We want to sell a hand-cranked stencil duplicator for postcards, for clubs, small shops and home printers who send out a few dozen cards at a time. One turn of the crank should feed and print one card. It takes the US postal card, 82.55 x 139.7 mm and 0.25 mm thick, 75 to a load. The print area should be at least 75 x 110 mm, and the print should land within 5 mm of the same place from the first card to the last. We'll sell the ink pad (0.5 mm cloth) and stencils (0.1 mm) separately. With our oil-based ink they need about 30 N of pressure across a card. Turning it should never take more than 0.5 N m.

We sell online, about 12,000 a year, so each one travels by parcel and has to survive being dropped in its carton from 0.8 m. Keep it under 1.5 kg and within 350 x 200 x 170 mm, ready to use with the crank in any position. Returns worry me more than anything. People must be able to change pads and stencils and clear a jammed card without tools. Some will take the inked part out to wash it, and they mustn't be able to put it back out of step with the feed.

We're a press shop with a few bar lathes. Our tumbler won't take anything a foot long. Assembly is by hand at a bench, and we have nobody who can time each machine by eye.

# The design

**What one turn has to do**

A load of 75 cards is 75 × 0.25 = 18.8 mm high. The feed must work at that height and on the last card. In one turn it pushes the top card to the printing point and returns. The printing part then carries the card through under 30 N.

The crank arm is 56.5 mm, so 0.5 N m means 500 / 56.5 = 8.8 N at the knob.

**Layout**

| Choice | Taken | Weighed against it | Why it loses |
|---|---|---|---|
| Printing | perforated drum, 90 mm across, over a rubber roller | flat screen with a squeegee | stack and screen in line take 280 mm; parking a squeegee at both ends (30 mm each) makes 340, leaving 10 for frame and drive |
| Feed | swinging arm with rubber tips | driven feed roller on the stack | it must follow an 18.8 mm fall and stop part-way through each turn, so it needs gearing and a clutch |
| Pressure | fixed roller seats, soft rubber | sprung roller | holds pressure better on odd card stock, but adds slides and springs at both ends |
| Frame | one folded channel | base with two screwed-on cheeks | bearing positions would depend on assembly instead of the die |

The frame is 305 mm long and 120 wide, with its deck at 40. The 55.5 mm radius cheeks that carry the drum are cut from the deck's own metal. Two of them take 111 of the 120 mm, and the strip left between them becomes a tongue that leads the card to the roller.

**Getting the card to the nip**

The back stop's face is at 42.5 mm, so a card's front edge starts at 182.2. The nip is at 249.5, which is 67 mm away for the last card and 70 for the top of a full stack.

A 40 mm crank on the drum shaft drives a 202 mm link and an 89 mm rocker. The rocker swings 54 degrees. With a 106 mm arm, the tips travel 81 mm on a full stack and 82 on the last card, so both reach the nip.

The rocker's pivot is 46 mm from the rear end, ahead of the rear brace. Its top is then 108 mm up both when the push starts and when the drum grips the card, so the tips push every card 74 mm before the grip. With the pivot behind the brace and a 38 mm crank, that push would change with stack height, and the print would drift by 8 mm over a full load.

The arm needs no spring. It weighs about 80 g, balanced 53 mm from its pivot, so the tips press with 0.080 × 9.81 × 53 / 106 = 0.4 N. Because the arm slopes down and forward, pushing increases its grip and returning relaxes it. On the bare deck that could lock the arm. The tips are therefore rubber tubes that slip round on their axle at an estimated 5 N each.

If a card jams, the two tips slip at 10 N together. The arm never slopes by more than 45 degrees, so that puts at most 10 N back and 10 N up on the rocker's top. At the forward end this is 10 × 78 + 10 × 43 = 1,210 N mm, or 15 N in the link at its 83 mm lever.

Fixed pins guide the card in an 84 mm path. Two posts with rubber sleeves pinch the stack's edges to 82.1 mm, which holds back the cards below. The sleeves are bored 0.5 mm off centre, so twisting them adjusts the pinch.

**Letting the card in, then gripping it**

The drum has an open flat 20 mm from its axis, and its face falls away towards both lips. The card enters under this gap. The full-radius face covers 194 degrees, or 152 mm, which is more than the 136 mm of card still to pass.

The roller is 22.6 mm in diameter and clears the bare drum by 0.2 mm. Pad, stencil and card add 0.85 mm. That leaves 0.65 of squeeze, or 0.45 after bearing play. I estimate 30 N from soft nitrile; this needs testing.

**A drum that keys in one place**

A set screw would have to be lined up blind with its flat. Instead, a spring plunger in the drum's far hub drops into the shaft's only keyseat. The drum goes on at any angle, and the user holds it back with a finger until the plunger finds its place.

Screwed hard against the shaft, the plunger's body would clamp the drum at any angle. A brass collar therefore seats on a flat of the far hub and keeps the body 0.3 mm off the shaft. It is set in a gauge, 4.53 mm from the body's end, and locked there with thread-locking compound.

Put in end for end, the drum would never key, and would slip instead of printing. A pin in the near cheek, under the hub, prevents that. It clears the near hub, which is 15 mm across, by 0.5 mm, but holds the far hub, which is 19, at least 0.8 mm too high for the shaft to enter.

The feed crank has a square hole with two cut corners. It fits only the shaft's far end, and only one way. The hand crank can go on half a turn round, which doesn't affect timing.

At 0.5 N m the plunger's 2.36 mm nose carries 500 / 3.2 = 156 N, or 36 MPa in shear.

**Pads, stencils and jams**

A sprung bar behind each lip clamps the stencil and the pad's tail. The spring gives 107 N mm, or about 10 N at 11 mm. A finger tab opens it. The pad's head hangs on two hooks.

The roller's shaft lies in hooked slots. With the drum's flat facing it, the user lifts the shaft 7 mm over the nose and lets it down the long leg, which opens about 10 mm below the drum. With the round face down there is no room to lift it, so it ships that way.

**Pieces and processes**

At 12,000 a year, dies for strip parts and headed pins are worth having.

| Pieces | Material | Process and what it asks |
|---|---|---|
| Frame | DC01, 1.21 mm | stamped and folded; edges brushed because it is too long to tumble; painted |
| Link, arm halves | DC01 | pierced and cropped from strip, so widths are constant and ends round |
| Braces | DC01, 1.52 mm | stamped across the strip, both ears bent up |
| Cranks, uprights | S355 | cropped in the same way, from stronger strip for the square holes |
| Clamp bars, drum heads | DC01, tinned | stamped; heads drawn |
| Drum shell, pad hook | brass C260, 0.46 mm | punched and bent; solders well and doesn't rust |
| Hubs, plunger collar | brass C360 | turned; hubs clocked by a flat, and the far one milled flat under the collar |
| Drum shaft, rocker shaft and rod | 11SMnPb30 | turned and tapped |
| Pins, posts, axle, clamp rods, roller shaft, shoulder screws | C10C wire | cold headed or cut in the header; grooves rolled |
| Bushes, roller core | brass C260 | turned; sawn tube |
| Clamp springs | stainless 301 | coiled |
| Roller | NBR | moulded on its core, then trued |
| Feed tips, sleeves, feet | natural rubber | cut or moulded; kept away from the ink |
| Knob | ABS | injection moulded |

Screws, nut, washers, rivets, retaining rings and the plunger are bought. There are no cables.

**Clearances at the sides**

The roller shaft ends 65 mm from the centre plane, and the crank sweeps straight across it. A flat crank would lie at 61.8 and hit it, so the crank steps out 6.5 mm and passes with 3.3 to spare, or 2.4 when all the end play runs against it. The link steps out too, to pass over the drum shaft's screw.

**Assembly and washing**

1. Stake the pins and bushes, rivet in the braces, then fit the roller.
2. Solder the drum, fit its clamps and lower it between the bushes.
3. Slide in the shaft. Turn the plunger in until its collar seats on the hub.
4. Fit the hand crank, rocker, arm, feed crank and link.

To wash the drum, take out the plunger and the feed crank's screw, draw the shaft out and lift the drum away.

**Check against the brief**

| Target | Verdict |
|---|---|
| One card a turn | to be tested: the stroke reaches the nip, but the card's entry and double feeding need trying |
| 75 cards | met: 18.8 mm against 21 mm sleeves |
| Print area 75 x 110 mm | met: about 80 mm wide, allowing for the card's side play, and 125 mm long |
| Print within 5 mm | to be tested: the feed leaves 70 - 67 = 3 mm over a full load |
| 30 N pressure; 0.5 N m at most | to be tested |
| 350 x 200 x 170 mm | met as modelled: 313 x 174 x 149 with the feed arm down and the crank at its worst positions; more while the arm is swung back to load cards. Open for the linkage's cover and the nip's guard, which must fit in the 350 - 313 = 37 mm of length, 200 - 174 = 26 of width and 170 - 149 = 21 of height that are left |
| Under 1.5 kg | estimated at 1.1 to 1.3 kg; to be weighed |
| No tools for pads, stencils and jams | met for pads and stencils: 8 N on a clamp's tab opens its jaw by 5 mm, and the pad's head lifts off its hooks; jams to be tested, since the crank must first be turned until the drum's flat faces the roller |
| Can't be refitted out of step | met: the collar seats 8.8 mm from the shaft's axis, so the plunger's body stays 8.8 - 4.53 - 3.97 = 0.3 mm off the shaft and can't clamp it, and the drum keys in one place from any starting angle; put in end for end, the drum lies 9.5 - 8 = 1.5 mm too high on the pin, or 8.8 - 8 = 0.8 with the collar's flat turned to it, and the shaft, with 0.06 mm of play in its bore, can't enter |
| 0.8 m carton drop | to be tested |

The print still drifts by the 70 - 67 = 3 mm that a full stack's top card has further to go, which trials must confirm. A card stop at the nip won't do: with 76 to 86 mm free ahead of the tips, a card buckles at about 1 N by Euler's formula, and the tips slip only at 10.

Other weak spots:
- An end-on push on the knob bends the crank beside its square hole at about 5.7 × 355 / 53 = 38 N, so the carton, which isn't in the model yet, must bear on the frame and leave the knob free.
- A turn without a card inks the roller, because pad and stencil are 0.6 mm thick and the gap is only 0.2. The roller then soils the next card's back. This stays open: a device that holds the roller off the drum until a card comes must be worked out before release.
- Thicker cards raise the pressure, because the roller's seats are fixed.
- At full effort the machine may slide and need a steadying hand.
- The nip and linkage are unguarded and can trap fingers. The linkage needs a fixed cover and the nip a guard that opens by hand for pads, stencils and jams; at 1.3 kg, only 0.2 kg is left for all additions. This need is **missed**: still to be worked out is how the cover lets the rocker's rod swing through, and how the feed crank's screw is reached for washing.

**Trapped fingers**

The model that follows doesn't yet have the linkage's cover or the nip's guard. Their lack holds up its release, because it can injure.

design.py (build123d, millimetres) builds the pieces and their assembly, and ends with product, the parts list, where each made piece names the folder of its shop programs. Its other words: bodies: what moves as one, the first standing still; joins: how the copies of a body hold; joints: a tree, each at 0 in the pose drawn; after: joints that move first; holds_by: the pair that keeps a setting, or hand, or load; flexible: thin and springy; stops: copies that meet at the end of a range; loops: pins that close a linkage; followers: pushed along until they touch; springs: their two ends; order: each copy with the way it comes from, and how far; show: about six seconds of the product at work; set: formed after fitting; carries: the load of its use; yearly: how many are made in a year; spec: the ratings, loads, sizes and flows of such a product; turn: leaves its place by turning; aside: pushed off its place meanwhile; tools: tool points with their payload. Part 1 of 2:

FILE: design.py
"""Hand-cranked stencil duplicator for postcards: one turn of the crank feeds and prints one card."""
from math import acos, asin, atan2, cos, degrees, radians, sin, tan

from build123d import *


# Frame: X from the rear end, Z from the lower edge of the walls
FRAME_L, FRAME_W, DECK_Z = 305, 120, 40
FRAME_T, FRAME_BEND_R = 1.21, 1.2
WALL_Y = FRAME_W / 2
WALL_IN = WALL_Y - FRAME_T
CHEEK_R, CHEEK_Z = 55.5, DECK_Z - FRAME_T - FRAME_BEND_R
REAR_R, DECK_REAR = 15, 15
TONGUE_R, TONGUE_Y = 59.5, 60  # the cheeks are cut from the deck along these arcs
TONGUE_END = 231  # the roller passes under it on release
DRUM_X, DRUM_Z = FRAME_L - CHEEK_R, 84
ROCKER_X, ROCKER_Z = 46, 27.5  # the rocker's top is 108 up both when the push starts and when the drum grips the card
ROLLER_Z = 27.5
SLOT_W, SLOT_TOP, SLOT_CORNER_R = 5.4, 37, 1.5
SLOT_END, SLOT_SLOPE = Vector(230.5, 20.3), 45
SPARE_D, SPARE_X, SPARE_ZS = 4.5, 301, (5, 33.5)

# Braces and feet
BRACE_T, BRACE_BEND_R = 1.52, 1
BRACE_XS, BRACE_Z = (19, 292), 4.5  # the rear brace lies behind the rocker's shaft
RIVET_ZS = (16.3, 27.3)
RIVET_HOLE, LIP_RIVET_HOLE = 3.3, 2.4
RIVET = dict(d=3.1, head_d=5.6, head_h=1, clinch_d=4.8, clinch_h=0.8, bore=2.2, clinch_r=0.55)  # ASME B18.7, 1/8 inch
LIP_RIVET = dict(d=2.2, head_d=3.7, head_h=0.7, clinch_d=3.4, clinch_h=0.5, bore=1.6, clinch_r=0.35)  # ASME B18.7, 0.089 inch
FOOT_L, FOOT_W, FOOT_T, FOOT_Y, FOOT_R = 25, 15, 6, 43, 1.5  # one under each end of a brace
LIFT = FOOT_T - BRACE_Z

# Card guides
CARD_W, CARD_T, CARD_PATH, CARD_PINCH = 82.55, 0.25, 84, 0.45  # US postal card, 3 1/4 inches wide
PIN_D, PIN_H, PIN_XS = 5, 22, (122, 173)
PIN_Y = (CARD_PATH + PIN_D) / 2
STOP_X, STOP_Y = 40, -7.5
TAIL_D, TAIL_HEAD_D, TAIL_HEAD_H = 3.2, 4.8, 0.9  # staked end of a pin
BIG_TAIL_D, BIG_TAIL_HEAD_D = 4, 6  # on 1/4 inch pins
TAIL_PLAY = 0.1
SLEEVE_D, SLEEVE_H, POST_X = 12.7, 21, 71.5
POST_HEAD_D, POST_HEAD_H = 7.2, 0.9  # the sleeve is stretched over it, and can't creep up
RUBBER_BORE = 5.8  # free; stretched on to 1/4 inch rod

# Strip and rod
ROD_D, ROD_HOLE, ROD_PRESS_HOLE = 6.35, 6.6, 6.3
CHAMFER, SMALL_CHAMFER = 0.4, 0.3
STRIP_T, STRIP_BEND_R, STEP_ANGLE = 1.9, 2, 60
WIDE, NARROW = 14.3, 12.7
END_R, END_REACH = 0.56, 0.51  # cropped ends: radius, and reach past the hole, in strip widths

# The posts pinch the cards' edges with their sleeves, which swell on the cores: the gap is 82.1
SLEEVE_THROW = 0.5  # the bore is off centre: twisting the sleeves sets the gap from 81.1 to 83.1, and takes up wear
SLEEVE_SWELL = (SLEEVE_D**2 + ROD_D**2 - RUBBER_BORE**2) ** 0.5 - SLEEVE_D
POST_Y = (CARD_W - CARD_PINCH + SLEEVE_D + SLEEVE_SWELL) / 2

# Fasteners: the thread is 8-32 UNC throughout
THREAD_D, THREAD_PITCH, SCREW_HOLE = 4.17, 0.794, 4.4
SCREW_L, SCREW_HEAD_D, SCREW_HEAD_H, SCREW_SLOT_W, SCREW_SLOT_H = 6.35, 7.8, 3, 1.2, 1.8  # ASME B18.13, round head
LOCK_D, LOCK_ROOT_D, LOCK_T, LOCK_TEETH, LOCK_GAP = 9.3, 7.2, 0.5, 8, 1.4  # the toothed washer that is captive on screws and nut
SHIM_D, SHIM_BORE, SHIM_T = 14.3, 8.3, 0.8  # AN960-516L
NUT_AF, NUT_H = 8.7, 3.2  # ASME B18.6.3
TAP_DEPTH, TAP_DRILL, TAP_DRILL_DEPTH = 7.3, 3.5, 10
DRILL_POINT = TAP_DRILL / 2 / tan(radians(118 / 2))
PLAY, END_PLAY = 0.2, 0.5  # END_PLAY: at each end of what spans the folded frame
SHOULDER_D, SHOULDER_HOLE, SHOULDER_L = 6.3, 6.5, STRIP_T + 2 * PLAY
SHOULDER_HEAD_D, SHOULDER_HEAD_H, SHOULDER_THREAD_L = 9.5, 3, 6.5

# Rocker and feed arm: the squares of the lower shaft keep the uprights in line
ROCKER_L, ROCKER_HOLE = 89, 8.2
UPRIGHT_Y = WALL_Y + SHIM_T + END_PLAY
ROD_CONE = 0.65  # the top rod's coned ends centre it in countersinks of the uprights
ARM_L, ARM_T, ARM_BEND_R = 106, STRIP_T, 1.5  # the arm's weight lays the tips on the stack with 0.4 N
YOKE_X, YOKE_Y = 14.5, UPRIGHT_Y - 2 * PLAY
ARM_RIVET_XS = (39, 82)
AXLE_L, AXLE_KNURL_L = 56, 6
TIP_D, TIP_W, TIP_Y = 15.5, 7, 15.5  # a card takes under 1 N; from about 5 N each tip turns on its axle, so the arm can't lock on the bare deck

# Shafts and bushes
SHAFT_D, SHAFT_BORE, SHAFT_AF, FLAT_L, FLAT_PLAY = 7.94, 8, 6, 1.7, 0.1  # a square at each end
ODD_FLAT, SQUARE_CORNER_R = 0.4, 0.5  # one flat stands further out, so that nothing goes on a quarter turn off
TIMING_CUT = 1.5  # off both corners of that flat at the drum shaft's far end: the feed crank goes on that end only, and one way only
FLANGE_D, FLANGE_T = 16.5, 1.3
BUSH_D, BUSH_SLEEVE_D, BUSH_L = 12, 10, 2.3  # so short a bore lets a cheek lean by a degree
BUSH_BEAD_D, BUSH_BEAD_H = 13.4, 0.6
CRANK_Y = WALL_Y + FLANGE_T + END_PLAY

# Cranks and link
CRANK_R, CRANK_T, CRANK_STEP, CRANK_STEP_X = 56.5, 2.28, 6.5, 26
FEED_R, FEED_STEP_X, FEED_LEAD = 40, 18, 102
LINK_L, LINK_STEP_X = 202, 29
LINK_Y = UPRIGHT_Y + STRIP_T + PLAY
CRANK_OUT = CRANK_Y + CRANK_STEP + CRANK_T
LINK_STEP = CRANK_OUT + PLAY - LINK_Y
KNOB_D, KNOB_FOOT_D, KNOB_L, KNOB_EDGE_R = 13, 11, 24, 1
KNOB_BORE, KNOB_DRAFT = 6.6, 0.5
KNOB_GAP = 0.7  # between the crank and the knob's foot, where the gate leaves its vestige
KNOB_PIN_L = KNOB_GAP + KNOB_L + PLAY
KNOB_HEAD_D, KNOB_HEAD_H = 8.7, 2
KNOB_SINK_D = 6.1  # the pin is staked flush in a countersink, and passes the roller shaft's end by 3.3

# Drum: X toward the open flat, Z along the axis
DRUM_R, DRUM_L, DRUM_FLAT, LIP_EDGE = 45, 105, 20, 25
SHELL_T, HEAD_T, SOLDER_GAP = 0.46, 0.61, 0.04
ROUND_END, FACET, FACET_ANGLE = 83, 43, 62  # the face falls away toward each lip, to let the card in
BLEND_R, CORNER_R = 12, 3.5
LIP_DEPTH, LIP_BEND_R = 6, 0.8  # each lip is turned in between the heads: it stops them, holds drips and is a clamp's fixed jaw
LIP_END = LIP_EDGE + LIP_BEND_R + SHELL_T
LIP_RIVET_Y, LIP_RIVET_Z = 30, 49
PERF_D, PERF_PITCH, PERF_ROW_PITCH, PERF_ACROSS = 1.5, 3.2, 2.6, 26
PERF_ROWS = 62  # ink passes only where the stencil is cut, within 125 of the first row
HEAD_Y, HEAD_BEND_R = 43.5, 1.5
CONE_BASE_D, CONE_TOP_D, CONE_H, CONE_BEND_R = 34, 20, 6, 1.5
HUB_D, DRIVE_HUB_D = 15, 19  # the hubs stand outside the heads, clear of the ink
SPIGOT_D, SPIGOT_L, SPIGOT_FLAT = 12, 3, 5  # the flat clocks a hub in its head
HUB_Y = HEAD_Y + CONE_H + HEAD_T
HUB_L = WALL_Y - BUSH_L - END_PLAY - HUB_Y
HUB_PIN_D, HUB_PIN_H, HUB_PIN_DROP = 6, 5, 11  # a pin in the near cheek clears the near hub by 0.5, and holds a reversed drum's larger hub at least 0.8 too high for the shaft
HOOK_BAR_L, HOOK_BAR_T, HOOK_BAR_EDGE, HOOK_BASE_W, HOOK_BAR_W = 86, 0.46, 35.5, 3, 8.5
FINGER_W, FINGER_Y, FINGER_RISE, FINGER_STEP_X, FINGER_BEND_R = 20, 21, 2, 4.8, 0.5  # the fingers' roots

# Timing. A spring plunger in the far hub keys the drum to its shaft, in one place only, so the drum may be put on at any angle.
# It stands CATCH_UP ahead of that place: on the first turn the roller (or a finger) holds it back until the nose drops into the keyseat.
# The tips then push the card in under the flat and the facet. The face grips it 37 degrees before their stroke ends, with its edge 4 (75 cards)
# to 7 (last card) past the roller and the first row of holes, and drives it on for 160, which is 24 more than is left of it.
CATCH_UP = 115
PLUNGER_D, PLUNGER_PITCH, PLUNGER_L, PLUNGER_KEY, PLUNGER_SOCKET = 4.83, 0.794, 19, 2.4, 2.5  # 10-32 UNF x 3/4
NOSE_D, NOSE_L, PLUNGER_GAP, PLUNGER_DRILL = 2.36, 8, 0.3, 4.1
COLLAR_D, COLLAR_L, COLLAR_SEAT = 6.6, 5, 8.8  # locked on the plunger, it seats on a flat of the hub, so far from the axis, and keeps PLUNGER_GAP
PLUNGER_Y = HUB_Y + HUB_L / 2
KEYSEAT_W, KEYSEAT_L, KEYSEAT_DEPTH, KEYSEAT_ANGLE = 2.45, 4.4, 1.6, -90  # the angle is from the hand crank

# Stencil clamp and pad clip: a sprung bar behind each lip, on a rod through the heads. The pad's hem hangs on the hooks; the stencil's head
# is pinched at the leading lip and both tails at the trailing one, with 10 N whatever their thickness. Sizes are from the rod, as the drum's.
CLIP_PIVOT, CLIP_ROD_D, CLIP_ROD_L, CLIP_HOLE = Vector(4, 34.3), 3.2, 104, 3.8
CLIP_T, CLIP_BEND_R, CLIP_CORNER_R = 0.76, 0.8, 1.5
JAW_Y, JAW_TOP, JAW_LEG_W = LIP_EDGE - CLIP_PIVOT.Y, 12.6, 6
LEDGE_W, TAB_W, TAB_L = 5, 12, 24  # 8 N on the tab opens the jaw by 5
EAR_Z, EAR_FRONT, EAR_HEEL = HEAD_Y - SMALL_CHAMFER, 4, Vector(-10, 6.7)  # open, the heels meet the shell
EAR_HOLES, CLIP_KNURL_L = (3.6, 3.15), 3  # the rod, knurl first, passes the wide ear and is pressed into the tight one
JAW_L = 2 * (EAR_Z - CLIP_T - CLIP_BEND_R)
SPRING_WIRE, SPRING_R, SPRING_PITCH, SPRING_COILS = 1.2, 2.7, 1.3, 12
SPRING_LEG, SPRING_SLOPE, SPRING_PRELOAD = 13, 22, 70  # 107 N mm shut, 152 open
NOTCH_X, NOTCH_W, NOTCH_DEPTH = SPRING_R + SPRING_WIRE / 2, 2, 2  # takes the spring's short leg

# Impression roller, trued on its core: it clears the bare drum by 0.2, and pad, stencil and card squeeze it with about 30 N
PAD_T, STENCIL_T, SQUEEZE = 0.5, 0.1, 0.65  # the user fits pad and stencil; the bearings' play takes 0.2 of the squeeze
ROLLER_D, ROLLER_L = 2 * (DRUM_Z - ROLLER_Z - DRUM_R - PAD_T - STENCIL_T - CARD_T + SQUEEZE), 92
ROLLER_CORE_D, ROLLER_BORE, ROLLER_CORE_L = 8, 6.5, 97  # mould and lathe centre the core by its bare ends
RING_D, RING_T, RING_GAP, RING_GROOVE_D, RING_GROOVE_W = 8, 0.64, 4.9, 5.6, 0.74  # crescent ring 5103-25
RING_Y = ROLLER_CORE_L / 2 + PLAY + RING_T / 2
ROLLER_SHAFT_L, NECK_D, NECK_W = 130, 5.1, 2
NECK_Y = WALL_Y - FRAME_T / 2
ROLLER_GROOVES = [(NECK_D, NECK_W, NECK_Y), (RING_GROOVE_D, RING_GROOVE_W, RING_Y)]
HOOK_R = 5.6  # the hand lifts the shaft over the slot's nose along this arc

CRANK_ANGLE, DRUM_ANGLE = 75, -35
CRANK_SLOT, PIVOT_SLOT, TOP_SLOT = -30, 35, -25  # the slots of the near screws
FEED_ANGLE = CRANK_ANGLE + FEED_LEAD
PLUNGER_ANGLE = CRANK_ANGLE + KEYSEAT_ANGLE + CATCH_UP
NEAR, FAR = -1, 1
SIDES = (NEAR, FAR)
ON_END = (Align.CENTER, Align.CENTER, Align.MIN)
HANGING = (Align.CENTER, Align.CENTER, Align.MAX)


def polar(length, angle):
    return Vector(length * cos(radians(angle)), length * sin(radians(angle)))


def heading(way):
    return degrees(atan2(way.Y, way.X))


def meet(distance_a, angle_a, distance_b, angle_b):
    """Where two straight edges cross; each lies at a distance from the origin, square to its angle."""
    turn = radians(angle_b - angle_a)
    return polar(distance_a, angle_a) + polar((distance_b - distance_a * cos(turn)) / sin(turn), angle_a + 90)


def included(a, b, opposite):
    """The angle between the sides a and b of a triangle."""
    return degrees(acos((a**2 + b**2 - opposite**2) / (2 * a * b)))


def rocker_angle(span, reach):
    """The rocker's angle when its top is at reach from a point that lies span from its pivot."""
    return heading(span) + included(ROCKER_L, span.length, reach)


# The linkage, in the side view
DRUM_AXIS, ROCKER_AXIS, ROLLER_AXIS = Vector(DRUM_X, DRUM_Z), Vector(ROCKER_X, ROCKER_Z), Vector(DRUM_X, ROLLER_Z)
HUB_PIN = DRUM_AXIS - Vector(0, HUB_PIN_DROP)
KNOB_AXIS = DRUM_AXIS + polar(CRANK_R, CRANK_ANGLE)
FEED_PIN = DRUM_AXIS + polar(FEED_R, FEED_ANGLE)
ROCKER_ANGLE = rocker_angle(FEED_PIN - ROCKER_AXIS, LINK_L)
ROCKER_SWING = [rocker_angle(DRUM_AXIS - ROCKER_AXIS, LINK_L + throw) - ROCKER_ANGLE for throw in (-FEED_R, FEED_R)]  # the tips travel 81 on a full stack and 82 on the last card; the nip is 70 away at most
TOP_AXIS = ROCKER_AXIS + polar(ROCKER_L, ROCKER_ANGLE)
LINK_ANGLE = heading(FEED_PIN - TOP_AXIS)
ARM_ANGLE = degrees(asin((DECK_Z + TIP_D / 2 - TOP_AXIS.Y) / ARM_L))
TIP_AXIS = TOP_AXIS + polar(ARM_L, ARM_ANGLE)

# The roller's way out of its seats: over the nose, then down the long leg
HOOK_REACH = HOOK_R - (SLOT_W - NECK_D) / 2
HOOK_AXIS = ROLLER_AXIS + Vector(-HOOK_REACH, (HOOK_R**2 - HOOK_REACH**2) ** 0.5)
HOOK_END = SLOT_SLOPE + degrees(asin((SLOT_END - HOOK_AXIS).dot(polar(1, SLOT_SLOPE + 90)) / HOOK_R))
HOOK_SWING = HOOK_END - heading(ROLLER_AXIS - HOOK_AXIS)
ROLLER_DROP = (HOOK_AXIS + polar(HOOK_R, HOOK_END) - SLOT_END).length + (SLOT_W - NECK_D) / 2

# A clip opens until the rounds of its heels meet the shell; its spring's long leg lies behind the lip's turned edge
HEEL_CENTRE = EAR_HEEL + Vector(CLIP_CORNER_R, -CLIP_CORNER_R)
CLIP_SWING = heading(HEEL_CENTRE) - heading(CLIP_PIVOT) - 180 + included(CLIP_PIVOT.length, HEEL_CENTRE.length, DRUM_R - SHELL_T - CLIP_CORNER_R)
SPRING_TURN = 360 * SPRING_COILS + 270 - SPRING_SLOPE
SPRING_L = SPRING_PITCH * SPRING_TURN / 360
SPRING_LONG_LEG = (-JAW_Y - SHELL_T - NOTCH_X * cos(radians(SPRING_SLOPE))) / sin(radians(SPRING_SLOPE))
SPRING_ROOTS = [Vector(SPRING_R, 0), polar(SPRING_R, -90 - SPRING_SLOPE) + Vector(0, 0, SPRING_L)]
SPRING_TIPS = [SPRING_ROOTS[0] + polar(SPRING_LEG, -90), SPRING_ROOTS[1] + polar(SPRING_LONG_LEG, -SPRING_SLOPE)]

# The drive hub's tapped hole, in the hub's own axes
PLUNGER_WAY, PLUNGER_Z = polar(1, DRUM_ANGLE - PLUNGER_ANGLE), PLUNGER_Y - HUB_Y


def past(width):
    """How far a cropped end reaches past its hole."""
    return END_REACH * width


def stepped_path(start, end, step_x, rise, t):
    """The middle line of a strip that lies on z = 0 and steps up at step_x."""
    run = rise / 2 / tan(radians(STEP_ANGLE))
    return [(start, t / 2), (step_x - run, t / 2), (step_x + run, rise + t / 2), (end, rise + t / 2)]


# Middle lines of the bent strips, seen on edge
HAND_CRANK_PATH = stepped_path(-past(NARROW), CRANK_R + past(NARROW), CRANK_STEP_X, CRANK_STEP, CRANK_T)
FEED_CRANK_PATH = stepped_path(-past(NARROW), FEED_R + past(NARROW), FEED_STEP_X, CRANK_STEP, CRANK_T)
LINK_PATH = stepped_path(-past(NARROW), LINK_L + past(NARROW), LINK_STEP_X, LINK_STEP, STRIP_T)
HOOK_PATH = stepped_path(0, HOOK_BAR_W, FINGER_STEP_X, FINGER_RISE, HOOK_BAR_T)
LIP_PATH = [(DRUM_FLAT - SHELL_T / 2, LIP_RIVET_Y - LIP_RIVET_HOLE), (DRUM_FLAT - SHELL_T / 2, LIP_EDGE + SHELL_T / 2), (DRUM_FLAT - LIP_DEPTH, LIP_EDGE + SHELL_T / 2)]
JAW_MIDDLE, LEDGE_X = JAW_Y - CLIP_T / 2, JAW_TOP + CLIP_BEND_R + CLIP_T / 2
JAW_PATH = [(NOTCH_X - NOTCH_DEPTH, JAW_MIDDLE), (LEDGE_X, JAW_MIDDLE), (LEDGE_X, JAW_Y - TAB_W)]
CLIP_EAR_PATH = [(JAW_MIDDLE, JAW_L / 2 - JAW_LEG_W), (JAW_MIDDLE, EAR_Z - CLIP_T / 2), (EAR_HEEL.Y, EAR_Z - CLIP_T / 2)]
ARM_PATH = [(-past(NARROW), YOKE_Y - ARM_T / 2), (YOKE_X, YOKE_Y - ARM_T / 2), (YOKE_X, ARM_T / 2), (ARM_L + past(NARROW), ARM_T / 2)]
EAR_X, EAR_TOP = WALL_IN - BRACE_T / 2, RIVET_ZS[1] + past(WIDE) - BRACE_Z
BRACE_PATH = [(-EAR_X, EAR_TOP), (-EAR_X, BRACE_T / 2), (EAR_X, BRACE_T / 2), (EAR_X, EAR_TOP)]

DECK_PINS = [(STOP_X, STOP_Y)] + [(x, side * PIN_Y) for x in PIN_XS for side in SIDES]
POSTS = [(POST_X, side * POST_Y) for side in SIDES]
WALL_RIVETS = [(x, z) for x in BRACE_XS for z in RIVET_ZS]
WALL_HOLES = [
    (BUSH_D + TAIL_PLAY, [(DRUM_X, DRUM_Z)]),
    (ROCKER_HOLE, [(ROCKER_X, ROCKER_Z)]),
    (RIVET_HOLE, WALL_RIVETS),
    (SPARE_D, [(SPARE_X, z) for z in SPARE_ZS]),
]
DECK_HOLES = [(TAIL_D + TAIL_PLAY, DECK_PINS), (BIG_TAIL_D + TAIL_PLAY, POSTS)]
# Staggered rows: arc length from the middle of the drum's face, and place along the axis
PERFORATIONS = [
    ((row - (PERF_ROWS - 1) / 2) * PERF_ROW_PITCH, ((PERF_ACROSS - 0.5) / 2 - hole - row % 2 / 2) * PERF_PITCH)
    for row in range(PERF_ROWS)
    for hole in range(PERF_ACROSS)
]


def bent_section(path, t, bend_r):
    """The edge view of sheet that is bent along a middle line."""
    with BuildLine() as middle:
        FilletPolyline(*path, radius=bend_r + t / 2)
    with BuildSketch() as section:
        for side in (Side.LEFT, Side.RIGHT):
            with BuildLine():
                add(middle.line)
                offset(amount=t / 2, side=side)
            make_face()
    return section.sketch


def strip_outline(start, end, width):
    """A strip with a cropped round end past each of two holes on the X axis."""
    reach = (END_REACH - END_R) * width
    with BuildSketch() as outline:
        with Locations(((start + end) / 2, 0)):
            SlotCenterToCenter(end - start + 2 * reach, 2 * END_R * width)
            Rectangle(end - start + 2 * width, width, mode=Mode.INTERSECT)
    return outline.sketch


def square(play=0, cut=0):
    """The section of a shaft's end; the odd flat faces +X, and its corners may be cut off."""
    with BuildSketch() as section:
        with Locations((ODD_FLAT / 2, 0)):
            Rectangle(SHAFT_AF + ODD_FLAT + play, SHAFT_AF + play)
        if cut:
            chamfer(section.vertices().group_by(Axis.X)[-1], cut - play)
    return section.sketch


def square_hole(angle=0, cut=0):
    """The hole that keys a crank or an upright to its shaft."""
    with BuildSketch() as hole:
        add(square(FLAT_PLAY, cut).rotate(Axis.Z, angle))
        fillet(hole.vertices(), SQUARE_CORNER_R)
    return hole.sketch


def dome(d, h, base):
    """Half the section of a domed head that stands at the height base."""
    with BuildSketch() as head:
        with BuildLine():
            Polyline((0, base + h), (0, base), (d / 2, base), (d / 2, base + h / 5))
            TangentArc((0, base + h), (d / 2, base + h / 5), tangent=(1, 0))
        make_face()
    return head.sketch


def wall_outline():
    """A side wall with its cheek."""
    with BuildSketch() as wall:
        Rectangle(FRAME_L, CHEEK_Z, align=Align.MIN)
        fillet(wall.vertices().group_by(Axis.X)[0].sort_by(Axis.Y)[-1], REAR_R)
        with Locations((DRUM_X, CHEEK_Z)):
            Circle(CHEEK_R)
        split(bisect_by=Plane.XZ, keep=Keep.BOTTOM)
    return wall.sketch


def roller_slot():
    """The hooked slot: the roller prints in the short leg and is released down the long one."""
    half, seat_z = SLOT_W / 2, ROLLER_Z + (SLOT_W - NECK_D) / 2
    upper, lower = (SLOT_END + polar(half, SLOT_SLOPE + turn) for turn in (90, -90))
    peak = (upper.X + (SLOT_TOP - upper.Y) / tan(radians(SLOT_SLOPE)), SLOT_TOP)
    nose_z = SLOT_TOP - ROD_D
    nose = (lower.X + (nose_z - lower.Y) / tan(radians(SLOT_SLOPE)), nose_z)
    with BuildSketch() as slot:
        with BuildLine():
            FilletPolyline(upper, peak, (DRUM_X + half, SLOT_TOP), (DRUM_X + half, seat_z), radius=SLOT_CORNER_R)
            ThreePointArc((DRUM_X + half, seat_z), (DRUM_X, seat_z - half), (DRUM_X - half, seat_z))
            FilletPolyline((DRUM_X - half, seat_z), (DRUM_X - half, nose_z), nose, lower, radius=SLOT_CORNER_R / 2)
            ThreePointArc(lower, SLOT_END - polar(half, SLOT_SLOPE), upper)
        make_face()
    return slot.sketch


def deck_outline():
    """The deck from above, with the tongue that leads the card to the roller."""
    with BuildSketch() as deck:
        with Locations((DECK_REAR, 0)):
            Rectangle(TONGUE_END - DECK_REAR, FRAME_W, align=(Align.MIN, Align.CENTER))
        with Locations(*[(DRUM_X, side * TONGUE_Y) for side in SIDES]):
            Circle(TONGUE_R, mode=Mode.SUBTRACT)
    return deck.sketch


def make_frame():
    middle_y, middle_z = WALL_Y - FRAME_T / 2, DECK_Z - FRAME_T / 2
    channel = bent_section([(-middle_y, 0), (-middle_y, middle_z), (middle_y, middle_z), (middle_y, 0)], FRAME_T, FRAME_BEND_R)
    wall, slot, deck = wall_outline(), roller_slot(), deck_outline()
    with BuildPart() as frame:
        with BuildSketch(Plane.YZ):
            add(channel)
        extrude(amount=TONGUE_END)
        with BuildSketch():
            add(deck)
        extrude(amount=DECK_Z, mode=Mode.INTERSECT)
        with BuildSketch(Plane.XZ.offset(WALL_IN), Plane.XZ.offset(-WALL_Y)):
            add(wall)
        extrude(amount=FRAME_T)
        with BuildSketch(Plane.XZ):
            add(slot)
            for d, places in WALL_HOLES:
                with Locations(*places):
                    Circle(d / 2)
        extrude(amount=WALL_Y, both=True, mode=Mode.SUBTRACT)
        with BuildSketch(Plane.XZ):  # the hub pin's hole, in the near cheek only
            with Locations((HUB_PIN.X, HUB_PIN.Y)):
                Circle((TAIL_D + TAIL_PLAY) / 2)
        extrude(amount=WALL_Y, mode=Mode.SUBTRACT)
        with BuildSketch(Plane.XY.offset(DECK_Z)):
            for d, places in DECK_HOLES:
                with Locations(*places):
                    Circle(d / 2)
        extrude(amount=-FRAME_T, mode=Mode.SUBTRACT)
    return frame.part


def make_brace():
    section = bent_section(BRACE_PATH, BRACE_T, BRACE_BEND_R)
    ear = strip_outline(-WIDE, RIVET_ZS[1] - BRACE_Z, WIDE)
    with BuildPart() as brace:
        with BuildSketch(Plane.XZ):
            add(section)
        extrude(amount=WIDE / 2, both=True)
        with BuildSketch(Plane.YZ):
            add(ear, rotation=90)
            with Locations(*[(0, z - BRACE_Z) for z in RIVET_ZS]):
                Circle(RIVET_HOLE / 2, mode=Mode.SUBTRACT)
        extrude(amount=WALL_Y, both=True, mode=Mode.INTERSECT)
    return brace.part


def make_foot():
    with BuildPart() as foot:
        with BuildSketch():
            RectangleRounded(FOOT_W, FOOT_L, FOOT_R)
        extrude(amount=FOOT_T)
    return foot.part


def staked_pin(d, tail_d, head_d, h=PIN_H):
    """A pin that stands on the frame's sheet, with its tail spread behind."""
    with BuildPart() as pin:
        Cylinder(d / 2, h, align=ON_END)
        fillet(pin.edges().sort_by(Axis.Z)[-1], 2 * CHAMFER)
        Cylinder(tail_d / 2, FRAME_T, align=HANGING)
        with Locations((0, 0, -FRAME_T)):
            Cylinder(head_d / 2, TAIL_HEAD_H, align=HANGING)
        fillet(pin.edges().sort_by(Axis.Z)[0], CHAMFER)
    return pin.part


def make_guide_pin():
    return staked_pin(PIN_D, TAIL_D, TAIL_HEAD_D)


def make_hub_pin():
    return staked_pin(HUB_PIN_D, TAIL_D, TAIL_HEAD_D, HUB_PIN_H)


def make_post_core():
    pin = staked_pin(ROD_D, BIG_TAIL_D, BIG_TAIL_HEAD_D)
    with BuildPart() as core:
        add(pin)
        with Locations((0, 0, PIN_H)):
            Cylinder(POST_HEAD_D / 2, POST_HEAD_H, align=HANGING)
        fillet(core.edges().sort_by(Axis.Z)[-1], CHAMFER)
    return core.part


def ring(d, bore, length):
    with BuildPart() as part:
        with BuildSketch():
            Circle(d / 2)
            Circle(bore / 2, mode=Mode.SUBTRACT)
        extrude(amount=length)
    return part.part


def make_post_sleeve():
    with BuildPart() as sleeve:
        with BuildSketch():
            with Locations((SLEEVE_THROW, 0)):
                Circle(SLEEVE_D / 2)
            Circle(RUBBER_BORE / 2, mode=Mode.SUBTRACT)
        extrude(amount=SLEEVE_H)
    return sleeve.part


def make_bush():
    with BuildPart() as bush:
        Cylinder(FLANGE_D / 2, FLANGE_T, align=ON_END)
        Cylinder(BUSH_D / 2, FRAME_T, align=HANGING)
        Cylinder(BUSH_SLEEVE_D / 2, BUSH_L, align=HANGING)
        with Locations((0, 0, -FRAME_T)):
            Cylinder(BUSH_BEAD_D / 2, BUSH_BEAD_H, align=HANGING)
        Hole(SHAFT_BORE / 2)
        ends = bush.edges().filter_by(GeomType.CIRCLE).group_by(Axis.Z)
        chamfer(ends[0] + ends[-1], SMALL_CHAMFER)
    return bush.part


def make_upright():
    outline, keyed = strip_outline(0, ROCKER_L, WIDE), square_hole()
    with BuildPart() as upright:
        with BuildSketch():
            add(outline)
            add(keyed, mode=Mode.SUBTRACT)
        extrude(amount=STRIP_T)
        with Locations(Location((ROCKER_L, 0, 0), (180, 0, 0))):
            CounterSinkHole(SCREW_HOLE / 2, ROD_D / 2, counter_sink_angle=90)
    return upright.part


def tapped_hole(end):
    """Half the section of a blind tapped hole in a rod's end at the height end."""
    with BuildSketch() as hole:
        with BuildLine():
            Polyline(
                (0, end), (THREAD_D / 2 + CHAMFER / 2, end), (THREAD_D / 2, end - CHAMFER / 2), (THREAD_D / 2, end - TAP_DEPTH), (TAP_DRILL / 2, end - TAP_DEPTH),
                (TAP_DRILL / 2, end - TAP_DRILL_DEPTH), (0, end - TAP_DRILL_DEPTH - DRILL_POINT), close=True,
            )
        make_face()
    return hole.sketch


def tapped_bar(d, end, edge):
    """A round bar, chamfered and tapped at both ends."""
    hole = tapped_hole(end)
    with BuildPart() as bar:
        Cylinder(d / 2, 2 * end)
        chamfer(bar.edges().filter_by(GeomType.CIRCLE), edge)
        with BuildSketch(Plane.XZ):
            add(hole)
            mirror(about=Plane.XZ)
        revolve(axis=Axis.Z, mode=Mode.SUBTRACT)
    return bar.part


def squared_shaft(shoulder, far_cut=0):
    """A shaft with a square beyond each shoulder; the far end is -Z."""
    bar, ends = tapped_bar(SHAFT_D, shoulder + FLAT_L, CHAMFER), [(shoulder, square()), (-shoulder - FLAT_L, square(cut=far_cut))]
    with BuildPart() as shaft:
        add(bar)
        for z, section in ends:
            with BuildSketch(Plane.XY.offset(z)):
                Circle(SHAFT_D)
                add(section, mode=Mode.SUBTRACT)
        extrude(amount=FLAT_L, mode=Mode.SUBTRACT)
    return shaft.part


def make_rocker_rod():
    return tapped_bar(ROD_D, UPRIGHT_Y + ROD_CONE, ROD_CONE)


def make_rocker_shaft():
    return squared_shaft(UPRIGHT_Y)


def make_arm_half():
    section, outline = bent_section(ARM_PATH, ARM_T, ARM_BEND_R), strip_outline(0, ARM_L, NARROW)
    with BuildPart() as half:
        with BuildSketch(Plane.XZ):
            add(section)
        extrude(amount=NARROW / 2, both=True)
        with BuildSketch():
            add(outline)
            Circle(ROD_HOLE / 2, mode=Mode.SUBTRACT)
            with Locations(*[(x, 0) for x in ARM_RIVET_XS]):
                Circle(RIVET_HOLE / 2, mode=Mode.SUBTRACT)
            with Locations((ARM_L, 0)):
                Circle(ROD_PRESS_HOLE / 2, mode=Mode.SUBTRACT)
        extrude(amount=YOKE_Y, mode=Mode.INTERSECT)
    return half.part


def make_tip_axle():
    with BuildPart() as axle:  # knurled where the arm grips it
        Cylinder(ROD_D / 2, AXLE_L)
        chamfer(axle.edges().filter_by(GeomType.CIRCLE), CHAMFER)
    return axle.part


def make_feed_tip():
    return ring(TIP_D, RUBBER_BORE, TIP_W)


def stepped_strip(path, t, length, first_hole, second_d):
    """A strip with a step between its two holes."""
    section, outline = bent_section(path, t, STRIP_BEND_R), strip_outline(0, length, NARROW)
    with BuildPart() as strip:
        with BuildSketch(Plane.XZ):
            add(section)
        extrude(amount=NARROW / 2, both=True)
        with BuildSketch():
            add(outline)
            add(first_hole, mode=Mode.SUBTRACT)
            with Locations((length, 0)):
                Circle(second_d / 2, mode=Mode.SUBTRACT)
        extrude(amount=NARROW, mode=Mode.INTERSECT)
    return strip.part


def make_hand_crank():
    strip = stepped_strip(HAND_CRANK_PATH, CRANK_T, CRANK_R, square_hole(), BIG_TAIL_D + TAIL_PLAY)
    with BuildPart() as crank:
        add(strip)
        with Locations(Location((CRANK_R, 0, CRANK_STEP), (180, 0, 0))):
            CounterSinkHole((BIG_TAIL_D + TAIL_PLAY) / 2, KNOB_SINK_D / 2, counter_sink_angle=90)
    return crank.part


def make_feed_crank():
    return stepped_strip(FEED_CRANK_PATH, CRANK_T, FEED_R, square_hole(FEED_LEAD, TIMING_CUT), SCREW_HOLE)


def make_link():
    return stepped_strip(LINK_PATH, STRIP_T, LINK_L, Circle(SHOULDER_HOLE / 2), SHOULDER_HOLE)


def make_knob():
    taper = KNOB_L * tan(radians(KNOB_DRAFT))
    with BuildPart() as knob:
        with BuildSketch(Plane.XZ) as section:
            with BuildLine():
                Polyline((KNOB_BORE / 2, 0), (KNOB_FOOT_D / 2, 0), (KNOB_D / 2, KNOB_L), (KNOB_BORE / 2 + taper, KNOB_L), close=True)
            make_face()
            fillet(section.vertices().group_by(Axis.Y)[-1].sort_by(Axis.X)[-1], KNOB_EDGE_R)
        revolve(axis=Axis.Z)
    return knob.part


def make_knob_pin():
    head = dome(KNOB_HEAD_D, KNOB_HEAD_H, KNOB_PIN_L)
    with BuildPart() as pin:
        with BuildSketch(Plane.XZ):
            add(head)
        revolve(axis=Axis.Z)
        Cylinder(ROD_D / 2, KNOB_PIN_L, align=ON_END)
        Cylinder(BIG_TAIL_D / 2, CRANK_T, align=HANGING)
        with Locations((0, 0, -CRANK_T)):
            Cone(KNOB_SINK_D / 2, BIG_TAIL_D / 2, (KNOB_SINK_D - BIG_TAIL_D) / 2, align=ON_END)
    return pin.part


def make_shoulder_screw():
    top = SHOULDER_L + SHOULDER_HEAD_H
    with BuildPart() as screw:
        Cylinder(SHOULDER_D / 2, SHOULDER_L, align=ON_END)
        with Locations((0, 0, SHOULDER_L)):
            Cylinder(SHOULDER_HEAD_D / 2, SHOULDER_HEAD_H, align=ON_END)
        fillet(screw.edges().sort_by(Axis.Z)[-1], 2 * CHAMFER)
        Cylinder(THREAD_D / 2, SHOULDER_THREAD_L, align=HANGING)
        chamfer(screw.edges().sort_by(Axis.Z)[0], CHAMFER)
        with Locations((0, 0, top)):
            Box(SHOULDER_HEAD_D, SCREW_SLOT_W, SCREW_SLOT_H, align=HANGING, mode=Mode.SUBTRACT)
    return screw.part


def make_drum_shaft():
    blank, way = squared_shaft(CRANK_Y, TIMING_CUT), polar(1, KEYSEAT_ANGLE)
    with BuildPart() as shaft:
        add(blank)
        with BuildSketch(Plane(way * SHAFT_D / 2 - Vector(0, 0, PLUNGER_Y), x_dir=(0, 0, 1), z_dir=way)):
            SlotOverall(KEYSEAT_L, KEYSEAT_W)
        extrude(amount=-KEYSEAT_DEPTH, mode=Mode.SUBTRACT)
    return shaft.part


def drum_outline(inset):
    """The drum seen along its axis, inset from its face."""
    r, facet, flat = DRUM_R - inset, FACET - inset, DRUM_FLAT - inset
    blend, corner = meet(r, ROUND_END, facet, FACET_ANGLE), meet(facet, FACET_ANGLE, flat, 0)
    with BuildSketch() as outline:
        with BuildLine():
            CenterArc((0, 0), r, ROUND_END, 180 - ROUND_END)
            FilletPolyline(polar(r, ROUND_END), blend, (blend + corner) / 2, radius=BLEND_R - inset)
            FilletPolyline((blend + corner) / 2, corner, (flat, 0), radius=CORNER_R - inset)
            mirror(about=Plane.XZ)
        make_face()
    return outline.sketch


def make_drum_shell():
    outside, inside, turned_edge = drum_outline(0), drum_outline(SHELL_T), bent_section(LIP_PATH, SHELL_T, LIP_BEND_R)
    with BuildPart() as shell:
        with BuildSketch():
            add(outside)
            add(inside, mode=Mode.SUBTRACT)
            with Locations((DRUM_FLAT, 0)):  # ink is brushed in between the lips
                Rectangle(DRUM_FLAT, 2 * LIP_END, mode=Mode.SUBTRACT)
        extrude(amount=DRUM_L / 2, both=True)
        with BuildSketch():
            add(turned_edge)
            mirror(about=Plane.XZ)
        extrude(amount=HEAD_Y, both=True)
        with BuildSketch(Plane.YZ.offset(DRUM_FLAT)):
            with GridLocations(2 * LIP_RIVET_Y, 2 * LIP_RIVET_Z, 2, 2):
                Circle(LIP_RIVET_HOLE / 2)
        extrude(amount=-SHELL_T, mode=Mode.SUBTRACT)
        middle_r = DRUM_R - SHELL_T / 2
        with Locations(*[Rot(Z=-degrees(arc / middle_r)) * Pos(-middle_r, 0, z) * Rot(Y=90) for arc, z in PERFORATIONS]):
            Cylinder(PERF_D / 2, 4 * SHELL_T, mode=Mode.SUBTRACT)
    return shell.part


def head_face(inset, rim=DRUM_L / 2 - HEAD_Y):
    """All that lies in and above a head, from its inner face (inset 0) or its outer face (inset HEAD_T)."""
    outline = drum_outline(SHELL_T + SOLDER_GAP + inset)
    slope = atan2(CONE_H, (CONE_BASE_D - CONE_TOP_D) / 2)
    shift = inset * tan(slope / 2)
    with BuildPart() as body:
        with BuildSketch(Plane.XY.offset(inset)):
            add(outline)
        extrude(amount=rim - inset)
        fillet(body.edges().group_by(Axis.Z)[0], HEAD_BEND_R + HEAD_T - inset)
        with Locations((0, 0, inset)):
            Cone(CONE_BASE_D / 2 + shift - HEAD_T, CONE_TOP_D / 2 + shift - HEAD_T, CONE_H, align=ON_END, mode=Mode.SUBTRACT)
        top, base = body.faces().filter_by(GeomType.CONE)[0].edges().filter_by(GeomType.CIRCLE).sort_by(SortBy.RADIUS)
        fillet(top, CONE_BEND_R + inset)
        fillet(base, CONE_BEND_R + HEAD_T - inset)
    return body.part


def spigot_outline(gap=0):
    """A hub's spigot with its flat, or with a gap the hole that takes it."""
    with BuildSketch() as outline:
        Circle(SPIGOT_D / 2 + gap)
        with Locations((SPIGOT_FLAT + gap, 0)):
            Rectangle(SPIGOT_D, SPIGOT_D, align=(Align.MIN, Align.CENTER), mode=Mode.SUBTRACT)
    return outline.sketch


def make_drum_head():
    inner, outer, seat = head_face(0), head_face(HEAD_T), spigot_outline(SOLDER_GAP)
    with BuildPart() as head:
        add(inner)
        add(outer, mode=Mode.SUBTRACT)
        with BuildSketch():
            add(seat)
            with GridLocations(0, 2 * CLIP_PIVOT.Y, 1, 2), Locations((CLIP_PIVOT.X, 0)):
                Circle(CLIP_HOLE / 2)
        extrude(amount=2 * CONE_H, mode=Mode.SUBTRACT)
        with BuildSketch(Plane.YZ.offset(DRUM_FLAT)):
            with Locations(*[(side * LIP_RIVET_Y, LIP_RIVET_Z - HEAD_Y) for side in SIDES]):
                Circle(LIP_RIVET_HOLE / 2)
        extrude(amount=-2 * (SHELL_T + HEAD_T), mode=Mode.SUBTRACT)
    return head.part


def hub_body(d):
    """A collar that stands on a head's cone, with its spigot through it."""
    with BuildPart() as hub:
        Cylinder(d / 2, HUB_L, align=ON_END)
        Cylinder(SPIGOT_D / 2, SPIGOT_L, align=HANGING)
        Hole(SHAFT_BORE / 2)
        ends = hub.edges().filter_by(GeomType.CIRCLE).group_by(Axis.Z)
        chamfer(ends[0] + ends[-1], SMALL_CHAMFER)
        with Locations((SPIGOT_FLAT, 0, 0)):
            Box(SPIGOT_D, SPIGOT_D, SPIGOT_L, align=(Align.MIN, Align.CENTER, Align.MAX), mode=Mode.SUBTRACT)
    return hub.part


def make_hub():
    return hub_body(HUB_D)


def make_drive_hub():
    body = hub_body(DRIVE_HUB_D)
    with BuildPart() as hub:
        add(body)
        with BuildSketch(Plane((0, 0, PLUNGER_Z), z_dir=PLUNGER_WAY)):
            Circle(PLUNGER_D / 2)
        extrude(amount=DRIVE_HUB_D / 2, mode=Mode.SUBTRACT)
        with BuildSketch(Plane(PLUNGER_WAY * COLLAR_SEAT + Vector(0, 0, PLUNGER_Z), z_dir=PLUNGER_WAY)):  # the collar's flat
            Circle(DRIVE_HUB_D / 2)
        extrude(amount=DRIVE_HUB_D, mode=Mode.SUBTRACT)
    return hub.part


def make_plunger():
    with BuildPart() as body:
        Cylinder(PLUNGER_D / 2, PLUNGER_L, align=ON_END)
        chamfer(body.edges().filter_by(GeomType.CIRCLE), CHAMFER)
        Cylinder((NOSE_D + FLAT_PLAY / 2) / 2, NOSE_L, align=ON_END, mode=Mode.SUBTRACT)
        with BuildSketch(Plane.XY.offset(PLUNGER_L)):
            RegularPolygon(PLUNGER_KEY / 2, 6, major_radius=False)
        extrude(amount=-PLUNGER_SOCKET, mode=Mode.SUBTRACT)
    return body.part


def make_plunger_collar():
    return ring(COLLAR_D, PLUNGER_D, COLLAR_L)


def make_plunger_nose():
    with BuildPart() as nose:
        Cylinder(NOSE_D / 2, NOSE_L, align=ON_END)
        chamfer(nose.edges().sort_by(Axis.Z)[0], PLAY)
    return nose.part


def make_pad_clip():
    """A jaw with a stiffening ledge and a finger tab, and an ear at each end; the stencil clamp is the same piece."""
    jaw, ear = bent_section(JAW_PATH, CLIP_T, CLIP_BEND_R), bent_section(CLIP_EAR_PATH, CLIP_T, CLIP_BEND_R)
    with BuildPart() as clip:
        with BuildSketch():
            add(jaw)
        extrude(amount=JAW_L / 2, both=True)
        with BuildSketch(Plane.YZ) as ledge:
            with Locations((JAW_Y, 0)):
                Rectangle(LEDGE_W, JAW_L, align=(Align.MAX, Align.CENTER))
                Rectangle(TAB_W, TAB_L, align=(Align.MAX, Align.CENTER))
            fillet(ledge.vertices().filter_by(lambda v: v.X < JAW_Y - LEDGE_W / 2), CLIP_CORNER_R)
        extrude(amount=2 * LEDGE_X, mode=Mode.INTERSECT)
        with BuildSketch(Plane.YZ.offset(EAR_HEEL.X)):
            add(ear)
            mirror(about=Plane.XZ)
        extrude(amount=EAR_FRONT - EAR_HEEL.X)
        fillet(clip.edges().filter_by(Axis.Z).group_by(Axis.Y)[-1], CLIP_CORNER_R)
        with Locations((NOTCH_X, JAW_MIDDLE, 0)):
            Box(NOTCH_DEPTH, CLIP_T, NOTCH_W, align=(Align.MAX, Align.CENTER, Align.CENTER), mode=Mode.SUBTRACT)
        for side, d in zip(SIDES, EAR_HOLES):
            with Locations((0, 0, side * EAR_Z)):
                Cylinder(d / 2, 4 * CLIP_T, mode=Mode.SUBTRACT)
    return clip.part


def make_clip_rod():
    with BuildPart() as rod:  # knurled where the tight ear grips it
        Cylinder(CLIP_ROD_D / 2, CLIP_ROD_L)
        chamfer(rod.edges().filter_by(GeomType.CIRCLE), SMALL_CHAMFER)
    return rod.part


def make_clip_spring():
    with BuildPart() as spring:
        with BuildSketch(Plane.XY.offset(-SPRING_WIRE / 2)):
            Circle(SPRING_R + SPRING_WIRE / 2)
            Circle(SPRING_R - SPRING_WIRE / 2, mode=Mode.SUBTRACT)
        extrude(amount=SPRING_L + SPRING_WIRE)
        for root, tip in zip(SPRING_ROOTS, SPRING_TIPS):
            with BuildSketch(Plane(tip, z_dir=root - tip)):
                Circle(SPRING_WIRE / 2)
            extrude(amount=(tip - root).length - SPRING_WIRE / 2)
    return spring.part


def hook_outline(reach):
    """A bar with two fingers, on which the pad hangs by the buttonholes in its hem."""
    with BuildSketch() as outline:
        Rectangle(HOOK_BASE_W, HOOK_BAR_L, align=(Align.MIN, Align.CENTER))
        with Locations(*[(0, side * FINGER_Y) for side in SIDES]):
            Rectangle(reach, FINGER_W, align=(Align.MIN, Align.CENTER))
        fillet(outline.vertices().filter_by(lambda v: v.X > 0 and abs(v.Y) < FINGER_Y + FINGER_W), FINGER_BEND_R)
    return outline.sketch


def make_pad_hook():
    section, outline = bent_section(HOOK_PATH, HOOK_BAR_T, FINGER_BEND_R), hook_outline(HOOK_BAR_W)
    with BuildPart() as hook:
        with BuildSketch(Plane.XZ):
            add(section)
        extrude(amount=HOOK_BAR_L / 2, both=True)
        with BuildSketch():
            add(outline)
        extrude(amount=2 * FINGER_RISE, mode=Mode.INTERSECT)
    return hook.part


def make_roller():
    return ring(ROLLER_D, ROLLER_CORE_D, ROLLER_L)


def make_roller_core():
    return ring(ROLLER_CORE_D, ROLLER_BORE, ROLLER_CORE_L)


def make_roller_shaft():
    with BuildPart() as shaft:
        Cylinder(ROD_D / 2, ROLLER_SHAFT_L)
        chamfer(shaft.edges().filter_by(GeomType.CIRCLE), CHAMFER)
        with BuildSketch(Plane.XZ):
            for d, width, y in ROLLER_GROOVES:
                with Locations(*[(d / 2, side * y) for side in SIDES]):
                    Rectangle(ROD_D, width, align=(Align.MIN, Align.CENTER))
        revolve(axis=Axis.Z, mode=Mode.SUBTRACT)
    return shaft.part


def make_retaining_ring():
    with BuildPart() as part:
        with BuildSketch():
            Circle(RING_D / 2)
            Circle(RING_GROOVE_D / 2, mode=Mode.SUBTRACT)
            Rectangle(RING_GAP, RING_D, align=(Align.CENTER, Align.MIN), mode=Mode.SUBTRACT)
        extrude(amount=RING_T / 2, both=True)
    return part.part


def lock_washer():
    """The toothed washer that comes captive on a screw or a nut."""
    with BuildPart() as washer:
        with BuildSketch():
            Circle(LOCK_D / 2)
            Circle(SCREW_HOLE / 2, mode=Mode.SUBTRACT)
            with PolarLocations(LOCK_ROOT_D / 2, LOCK_TEETH):
                Rectangle(LOCK_D, LOCK_GAP, align=(Align.MIN, Align.CENTER), mode=Mode.SUBTRACT)
        extrude(amount=LOCK_T)
    return washer.part


def make_screw():
    head, washer = dome(SCREW_HEAD_D, SCREW_HEAD_H, LOCK_T), lock_washer()
    with BuildPart() as screw:
        with BuildSketch(Plane.XZ):
            add(head)
        revolve(axis=Axis.Z)
        with Locations((0, 0, LOCK_T)):
            Cylinder(THREAD_D / 2, SCREW_L, align=HANGING)
        chamfer(screw.edges().sort_by(Axis.Z)[0], CHAMFER)
        with Locations((0, 0, LOCK_T + SCREW_HEAD_H)):
            Box(SCREW_HEAD_D, SCREW_SLOT_W, SCREW_SLOT_H, align=HANGING, mode=Mode.SUBTRACT)
        add(washer)
    return screw.part


def make_shim():
    return ring(SHIM_D, SHIM_BORE, SHIM_T)

def make_nut():
    washer = lock_washer()
    with BuildPart() as nut:
        with BuildSketch(Plane.XY.offset(LOCK_T)):
            RegularPolygon(NUT_AF / 2, 6, major_radius=False)
            Circle(THREAD_D / 2, mode=Mode.SUBTRACT)
        extrude(amount=NUT_H)
        add(washer)
    return nut.part


def rivet(grip, d, head_d, head_h, clinch_d, clinch_h, bore, clinch_r):
    """A semi-tubular rivet as set: domed head above z = 0, rolled clinch below the grip."""
    head = dome(head_d, head_h, 0)
    with BuildPart() as part:
        with BuildSketch(Plane.XZ):
            add(head)
        revolve(axis=Axis.Z)
        Cylinder(d / 2, grip, align=HANGING)
        with Locations((0, 0, -grip)):
            Cylinder(clinch_d / 2, clinch_h, align=HANGING)
        with Locations((0, 0, -grip - clinch_h)):
            Cylinder(bore / 2, 2 * clinch_h, align=ON_END, mode=Mode.SUBTRACT)
        fillet(part.edges().group_by(Axis.Z)[0], clinch_r)
    return part.part


def make_brace_rivet():
    return rivet(FRAME_T + BRACE_T, **RIVET)


def make_arm_rivet():
    return rivet(2 * ARM_T, **RIVET)


def make_lip_rivet():
    return rivet(SHELL_T + SOLDER_GAP + HEAD_T, **LIP_RIVET)


def point(axis, y=0):
    """A place on a cross axis of the standing machine."""
    return [axis.X, y, axis.Y + LIFT]


def across(axis, side, out, angle=0):
    """On a cross axis, so far out to one side: Z points outward and X lies at the angle."""
    way = polar(1, angle)
    return Plane(point(axis, side * out), x_dir=(way.X, 0, way.Y), z_dir=(0, side, 0)).location


# Places on the drum: the leading and the trailing clip, and the plunger, whose Z points away from the shaft
DRUM = across(DRUM_AXIS, NEAR, 0, DRUM_ANGLE)
CLIP_PLACES = [DRUM * Rot(X=turn) * Location(CLIP_PIVOT) for turn in (180, 0)]
PLUNGER_PLACE = across(DRUM_AXIS, FAR, PLUNGER_Y, PLUNGER_ANGLE) * Location((SHAFT_D / 2, 0, 0), (0, 90, 0))


if __name__ == "__main__":
    frame, brace, foot, bush = make_frame(), make_brace(), make_foot(), make_bush()
    hub_pin, plunger_collar = make_hub_pin(), make_plunger_collar()
    guide_pin, post_core, post_sleeve = make_guide_pin(), make_post_core(), make_post_sleeve()
    upright, rocker_shaft, rocker_rod, link = make_upright(), make_rocker_shaft(), make_rocker_rod(), make_link()
    arm_half, tip_axle, feed_tip = make_arm_half(), make_tip_axle(), make_feed_tip()
    drum_shaft, hand_crank, feed_crank = make_drum_shaft(), make_hand_crank(), make_feed_crank()
    knob, knob_pin, shoulder_screw = make_knob(), make_knob_pin(), make_shoulder_screw()
    drum_shell, drum_head, hub, drive_hub = make_drum_shell(), make_drum_head(), make_hub(), make_drive_hub()
    pad_clip, clip_rod, clip_spring, pad_hook = make_pad_clip(), make_clip_rod(), make_clip_spring(), make_pad_hook()
    roller, roller_core, roller_shaft = make_roller(), make_roller_core(), make_roller_shaft()
    screw, shim, nut, plunger, plunger_nose = make_screw(), make_shim(), make_nut(), make_plunger(), make_plunger_nose()
    brace_rivet, arm_rivet, lip_rivet, retaining_ring = make_brace_rivet(), make_arm_rivet(), make_lip_rivet(), make_retaining_ring()

    deck = Location((0, 0, LIFT + DECK_Z))
    screw_seats = [
        across(DRUM_AXIS, NEAR, CRANK_Y + CRANK_T, CRANK_SLOT),
        across(DRUM_AXIS, FAR, CRANK_Y + CRANK_T),
        across(ROCKER_AXIS, NEAR, UPRIGHT_Y + STRIP_T, PIVOT_SLOT),
        across(ROCKER_AXIS, FAR, UPRIGHT_Y + STRIP_T),
        across(TOP_AXIS, NEAR, UPRIGHT_Y + STRIP_T, TOP_SLOT),
    ]

    assembly = Compound(children=[
        Location((0, 0, LIFT)) * frame,  # Frame-1
        *[Location((x, 0, LIFT + BRACE_Z), (0, 0, 90)) * brace for x in BRACE_XS],  # Brace
        *[across(Vector(place), side, WALL_Y) * brace_rivet for side in SIDES for place in WALL_RIVETS],  # Brace rivet
        *[Location((x, side * FOOT_Y, 0)) * foot for x in BRACE_XS for side in SIDES],  # Foot
        *[deck * Location(place) * guide_pin for place in DECK_PINS],  # Guide pin
        *[deck * Location(place) * post_core for place in POSTS],  # Post core
        *[deck * Location(place) * post_sleeve for place in POSTS],  # Post sleeve
        *[across(DRUM_AXIS, side, WALL_Y) * bush for side in SIDES],  # Bush
        across(HUB_PIN, FAR, -WALL_IN) * hub_pin,  # Hub pin-1
        across(ROLLER_AXIS, NEAR, 0) * roller_shaft,  # Roller shaft-1
        *[across(ROLLER_AXIS, NEAR, side * RING_Y) * retaining_ring for side in SIDES],  # Retaining ring
        across(ROLLER_AXIS, NEAR, -ROLLER_CORE_L / 2) * roller_core,  # Roller core-1
        across(ROLLER_AXIS, NEAR, -ROLLER_L / 2) * roller,  # Roller-1
        DRUM * drum_shell,  # Drum shell-1
        *[across(DRUM_AXIS, side, HEAD_Y, DRUM_ANGLE) * drum_head for side in SIDES],  # Drum head
        *[DRUM * Location((DRUM_FLAT, y * LIP_RIVET_Y, z * LIP_RIVET_Z), (0, 90, 0)) * lip_rivet for y in SIDES for z in SIDES],  # Lip rivet
        across(DRUM_AXIS, NEAR, HUB_Y, DRUM_ANGLE) * hub,  # Hub-1
        across(DRUM_AXIS, FAR, HUB_Y, DRUM_ANGLE) * drive_hub,  # Drive hub-1
        PLUNGER_PLACE * Location((0, 0, PLUNGER_GAP)) * plunger,  # Plunger-1
        PLUNGER_PLACE * Location((0, 0, COLLAR_SEAT - SHAFT_D / 2)) * plunger_collar,  # Plunger collar-1
        PLUNGER_PLACE * plunger_nose,  # Plunger nose-1
        CLIP_PLACES[0] * pad_clip,  # Stencil clamp-1
        CLIP_PLACES[1] * pad_clip,  # Pad clip-1
        *[place * clip_rod for place in CLIP_PLACES],  # Clip rod
        *[place * clip_spring for place in CLIP_PLACES],  # Clip spring
        DRUM * Plane((DRUM_FLAT, -HOOK_BAR_EDGE, 0), x_dir=(0, 1, 0), z_dir=(1, 0, 0)).location * pad_hook,  # Pad hook-1
        across(DRUM_AXIS, NEAR, 0, CRANK_ANGLE) * drum_shaft,  # Drum shaft-1
        across(DRUM_AXIS, NEAR, CRANK_Y, CRANK_ANGLE) * hand_crank,  # Hand crank-1
        across(KNOB_AXIS, NEAR, CRANK_OUT) * knob_pin,  # Knob pin-1
        across(KNOB_AXIS, NEAR, CRANK_OUT + KNOB_GAP) * knob,  # Knob-1
        across(DRUM_AXIS, FAR, CRANK_Y, FEED_ANGLE) * feed_crank,  # Feed crank-1
        across(TOP_AXIS, FAR, LINK_Y, LINK_ANGLE) * link,  # Link-1
        across(FEED_PIN, FAR, CRANK_OUT) * shoulder_screw,  # Shoulder screw-1
        across(TOP_AXIS, FAR, UPRIGHT_Y + STRIP_T) * shoulder_screw,  # Shoulder screw-2
        across(FEED_PIN, FAR, CRANK_OUT - CRANK_T) * Rot(X=180) * nut,  # Nut-1
        across(ROCKER_AXIS, NEAR, 0, ROCKER_ANGLE) * rocker_shaft,  # Rocker shaft-1
        across(TOP_AXIS, NEAR, 0) * rocker_rod,  # Rocker rod-1
        *[across(ROCKER_AXIS, side, UPRIGHT_Y - SHIM_T) * shim for side in SIDES],  # Shim
        *[across(ROCKER_AXIS, side, UPRIGHT_Y, ROCKER_ANGLE) * upright for side in SIDES],  # Upright
        *[place * screw for place in screw_seats],  # Screw
        *[across(TOP_AXIS, side, 0, ARM_ANGLE) * arm_half for side in SIDES],  # Arm half
        *[across(TOP_AXIS + polar(x, ARM_ANGLE), NEAR, ARM_T) * arm_rivet for x in ARM_RIVET_XS],  # Arm rivet
        across(TIP_AXIS, NEAR, 0) * tip_axle,  # Tip axle-1
        *[across(TIP_AXIS, side, TIP_Y) * feed_tip for side in SIDES],  # Feed tip
    ])


def copies(name, *numbers):
    return [f"{name}-{n}" for n in numbers]


def made(name, material, finish, **more):
    return {name: {"folder": name.lower().replace(" ", "_"), "material": material, "finish": finish, **more}}


def thread(male, start, end, d=THREAD_D, pitch=THREAD_PITCH):
    return {"male": male, "d": d, "pitch": pitch, "from": list(start), "to": list(end)}


def spot(place, local=(0, 0, 0)):
    """Where a point of a placed piece lies in the machine."""
    return list((place * Location(local)).position)


def step(place, *local):
    """A move in a placed piece's axes, as seen in the machine."""
    return list(Vector(spot(place, local)) - place.position)


def tapped_ends(end):
    return [thread(False, [0, 0, side * end], [0, 0, side * (end - TAP_DEPTH)]) for side in SIDES]


SHEET, WIRE, BAR, GUM = "steel DC01", "cold-heading steel C10C", "free-cutting steel 11SMnPb30", "rubber NR"
HARD_STRIP = "structural steel S355"
PLATED, DARK_RUBBER = "nickel", "#4a4130 rubber"
TURN = [0, -1, 0]  # anticlockwise from the crank side
FROM_NEAR, FROM_FAR, FROM_ABOVE, FROM_BELOW = [0, -1, 0], [0, 1, 0], [0, 0, 1], [0, 0, -1]
FROM_FLAT = step(DRUM, 1, 0, 0)
SLOT_ENTRY = [SLOT_CORNER_R / 2, 0, ROLLER_Z + ROD_D / 2 + PLAY - SLOT_TOP]  # brings the slot's wide corner in line with the roller
DOWN_SLOT = [-cos(radians(SLOT_SLOPE)), 0, -sin(radians(SLOT_SLOPE))]
FLAT_DOWN = -90 - DRUM_ANGLE
STAKED = copies("Guide pin", 1, 2, 3, 4, 5) + copies("Post core", 1, 2) + copies("Bush", 1, 2) + copies("Hub pin", 1)
RIVETED_FRAME = ["Frame-1", *STAKED, *copies("Brace", 1, 2), *copies("Brace rivet", *range(1, 9))]
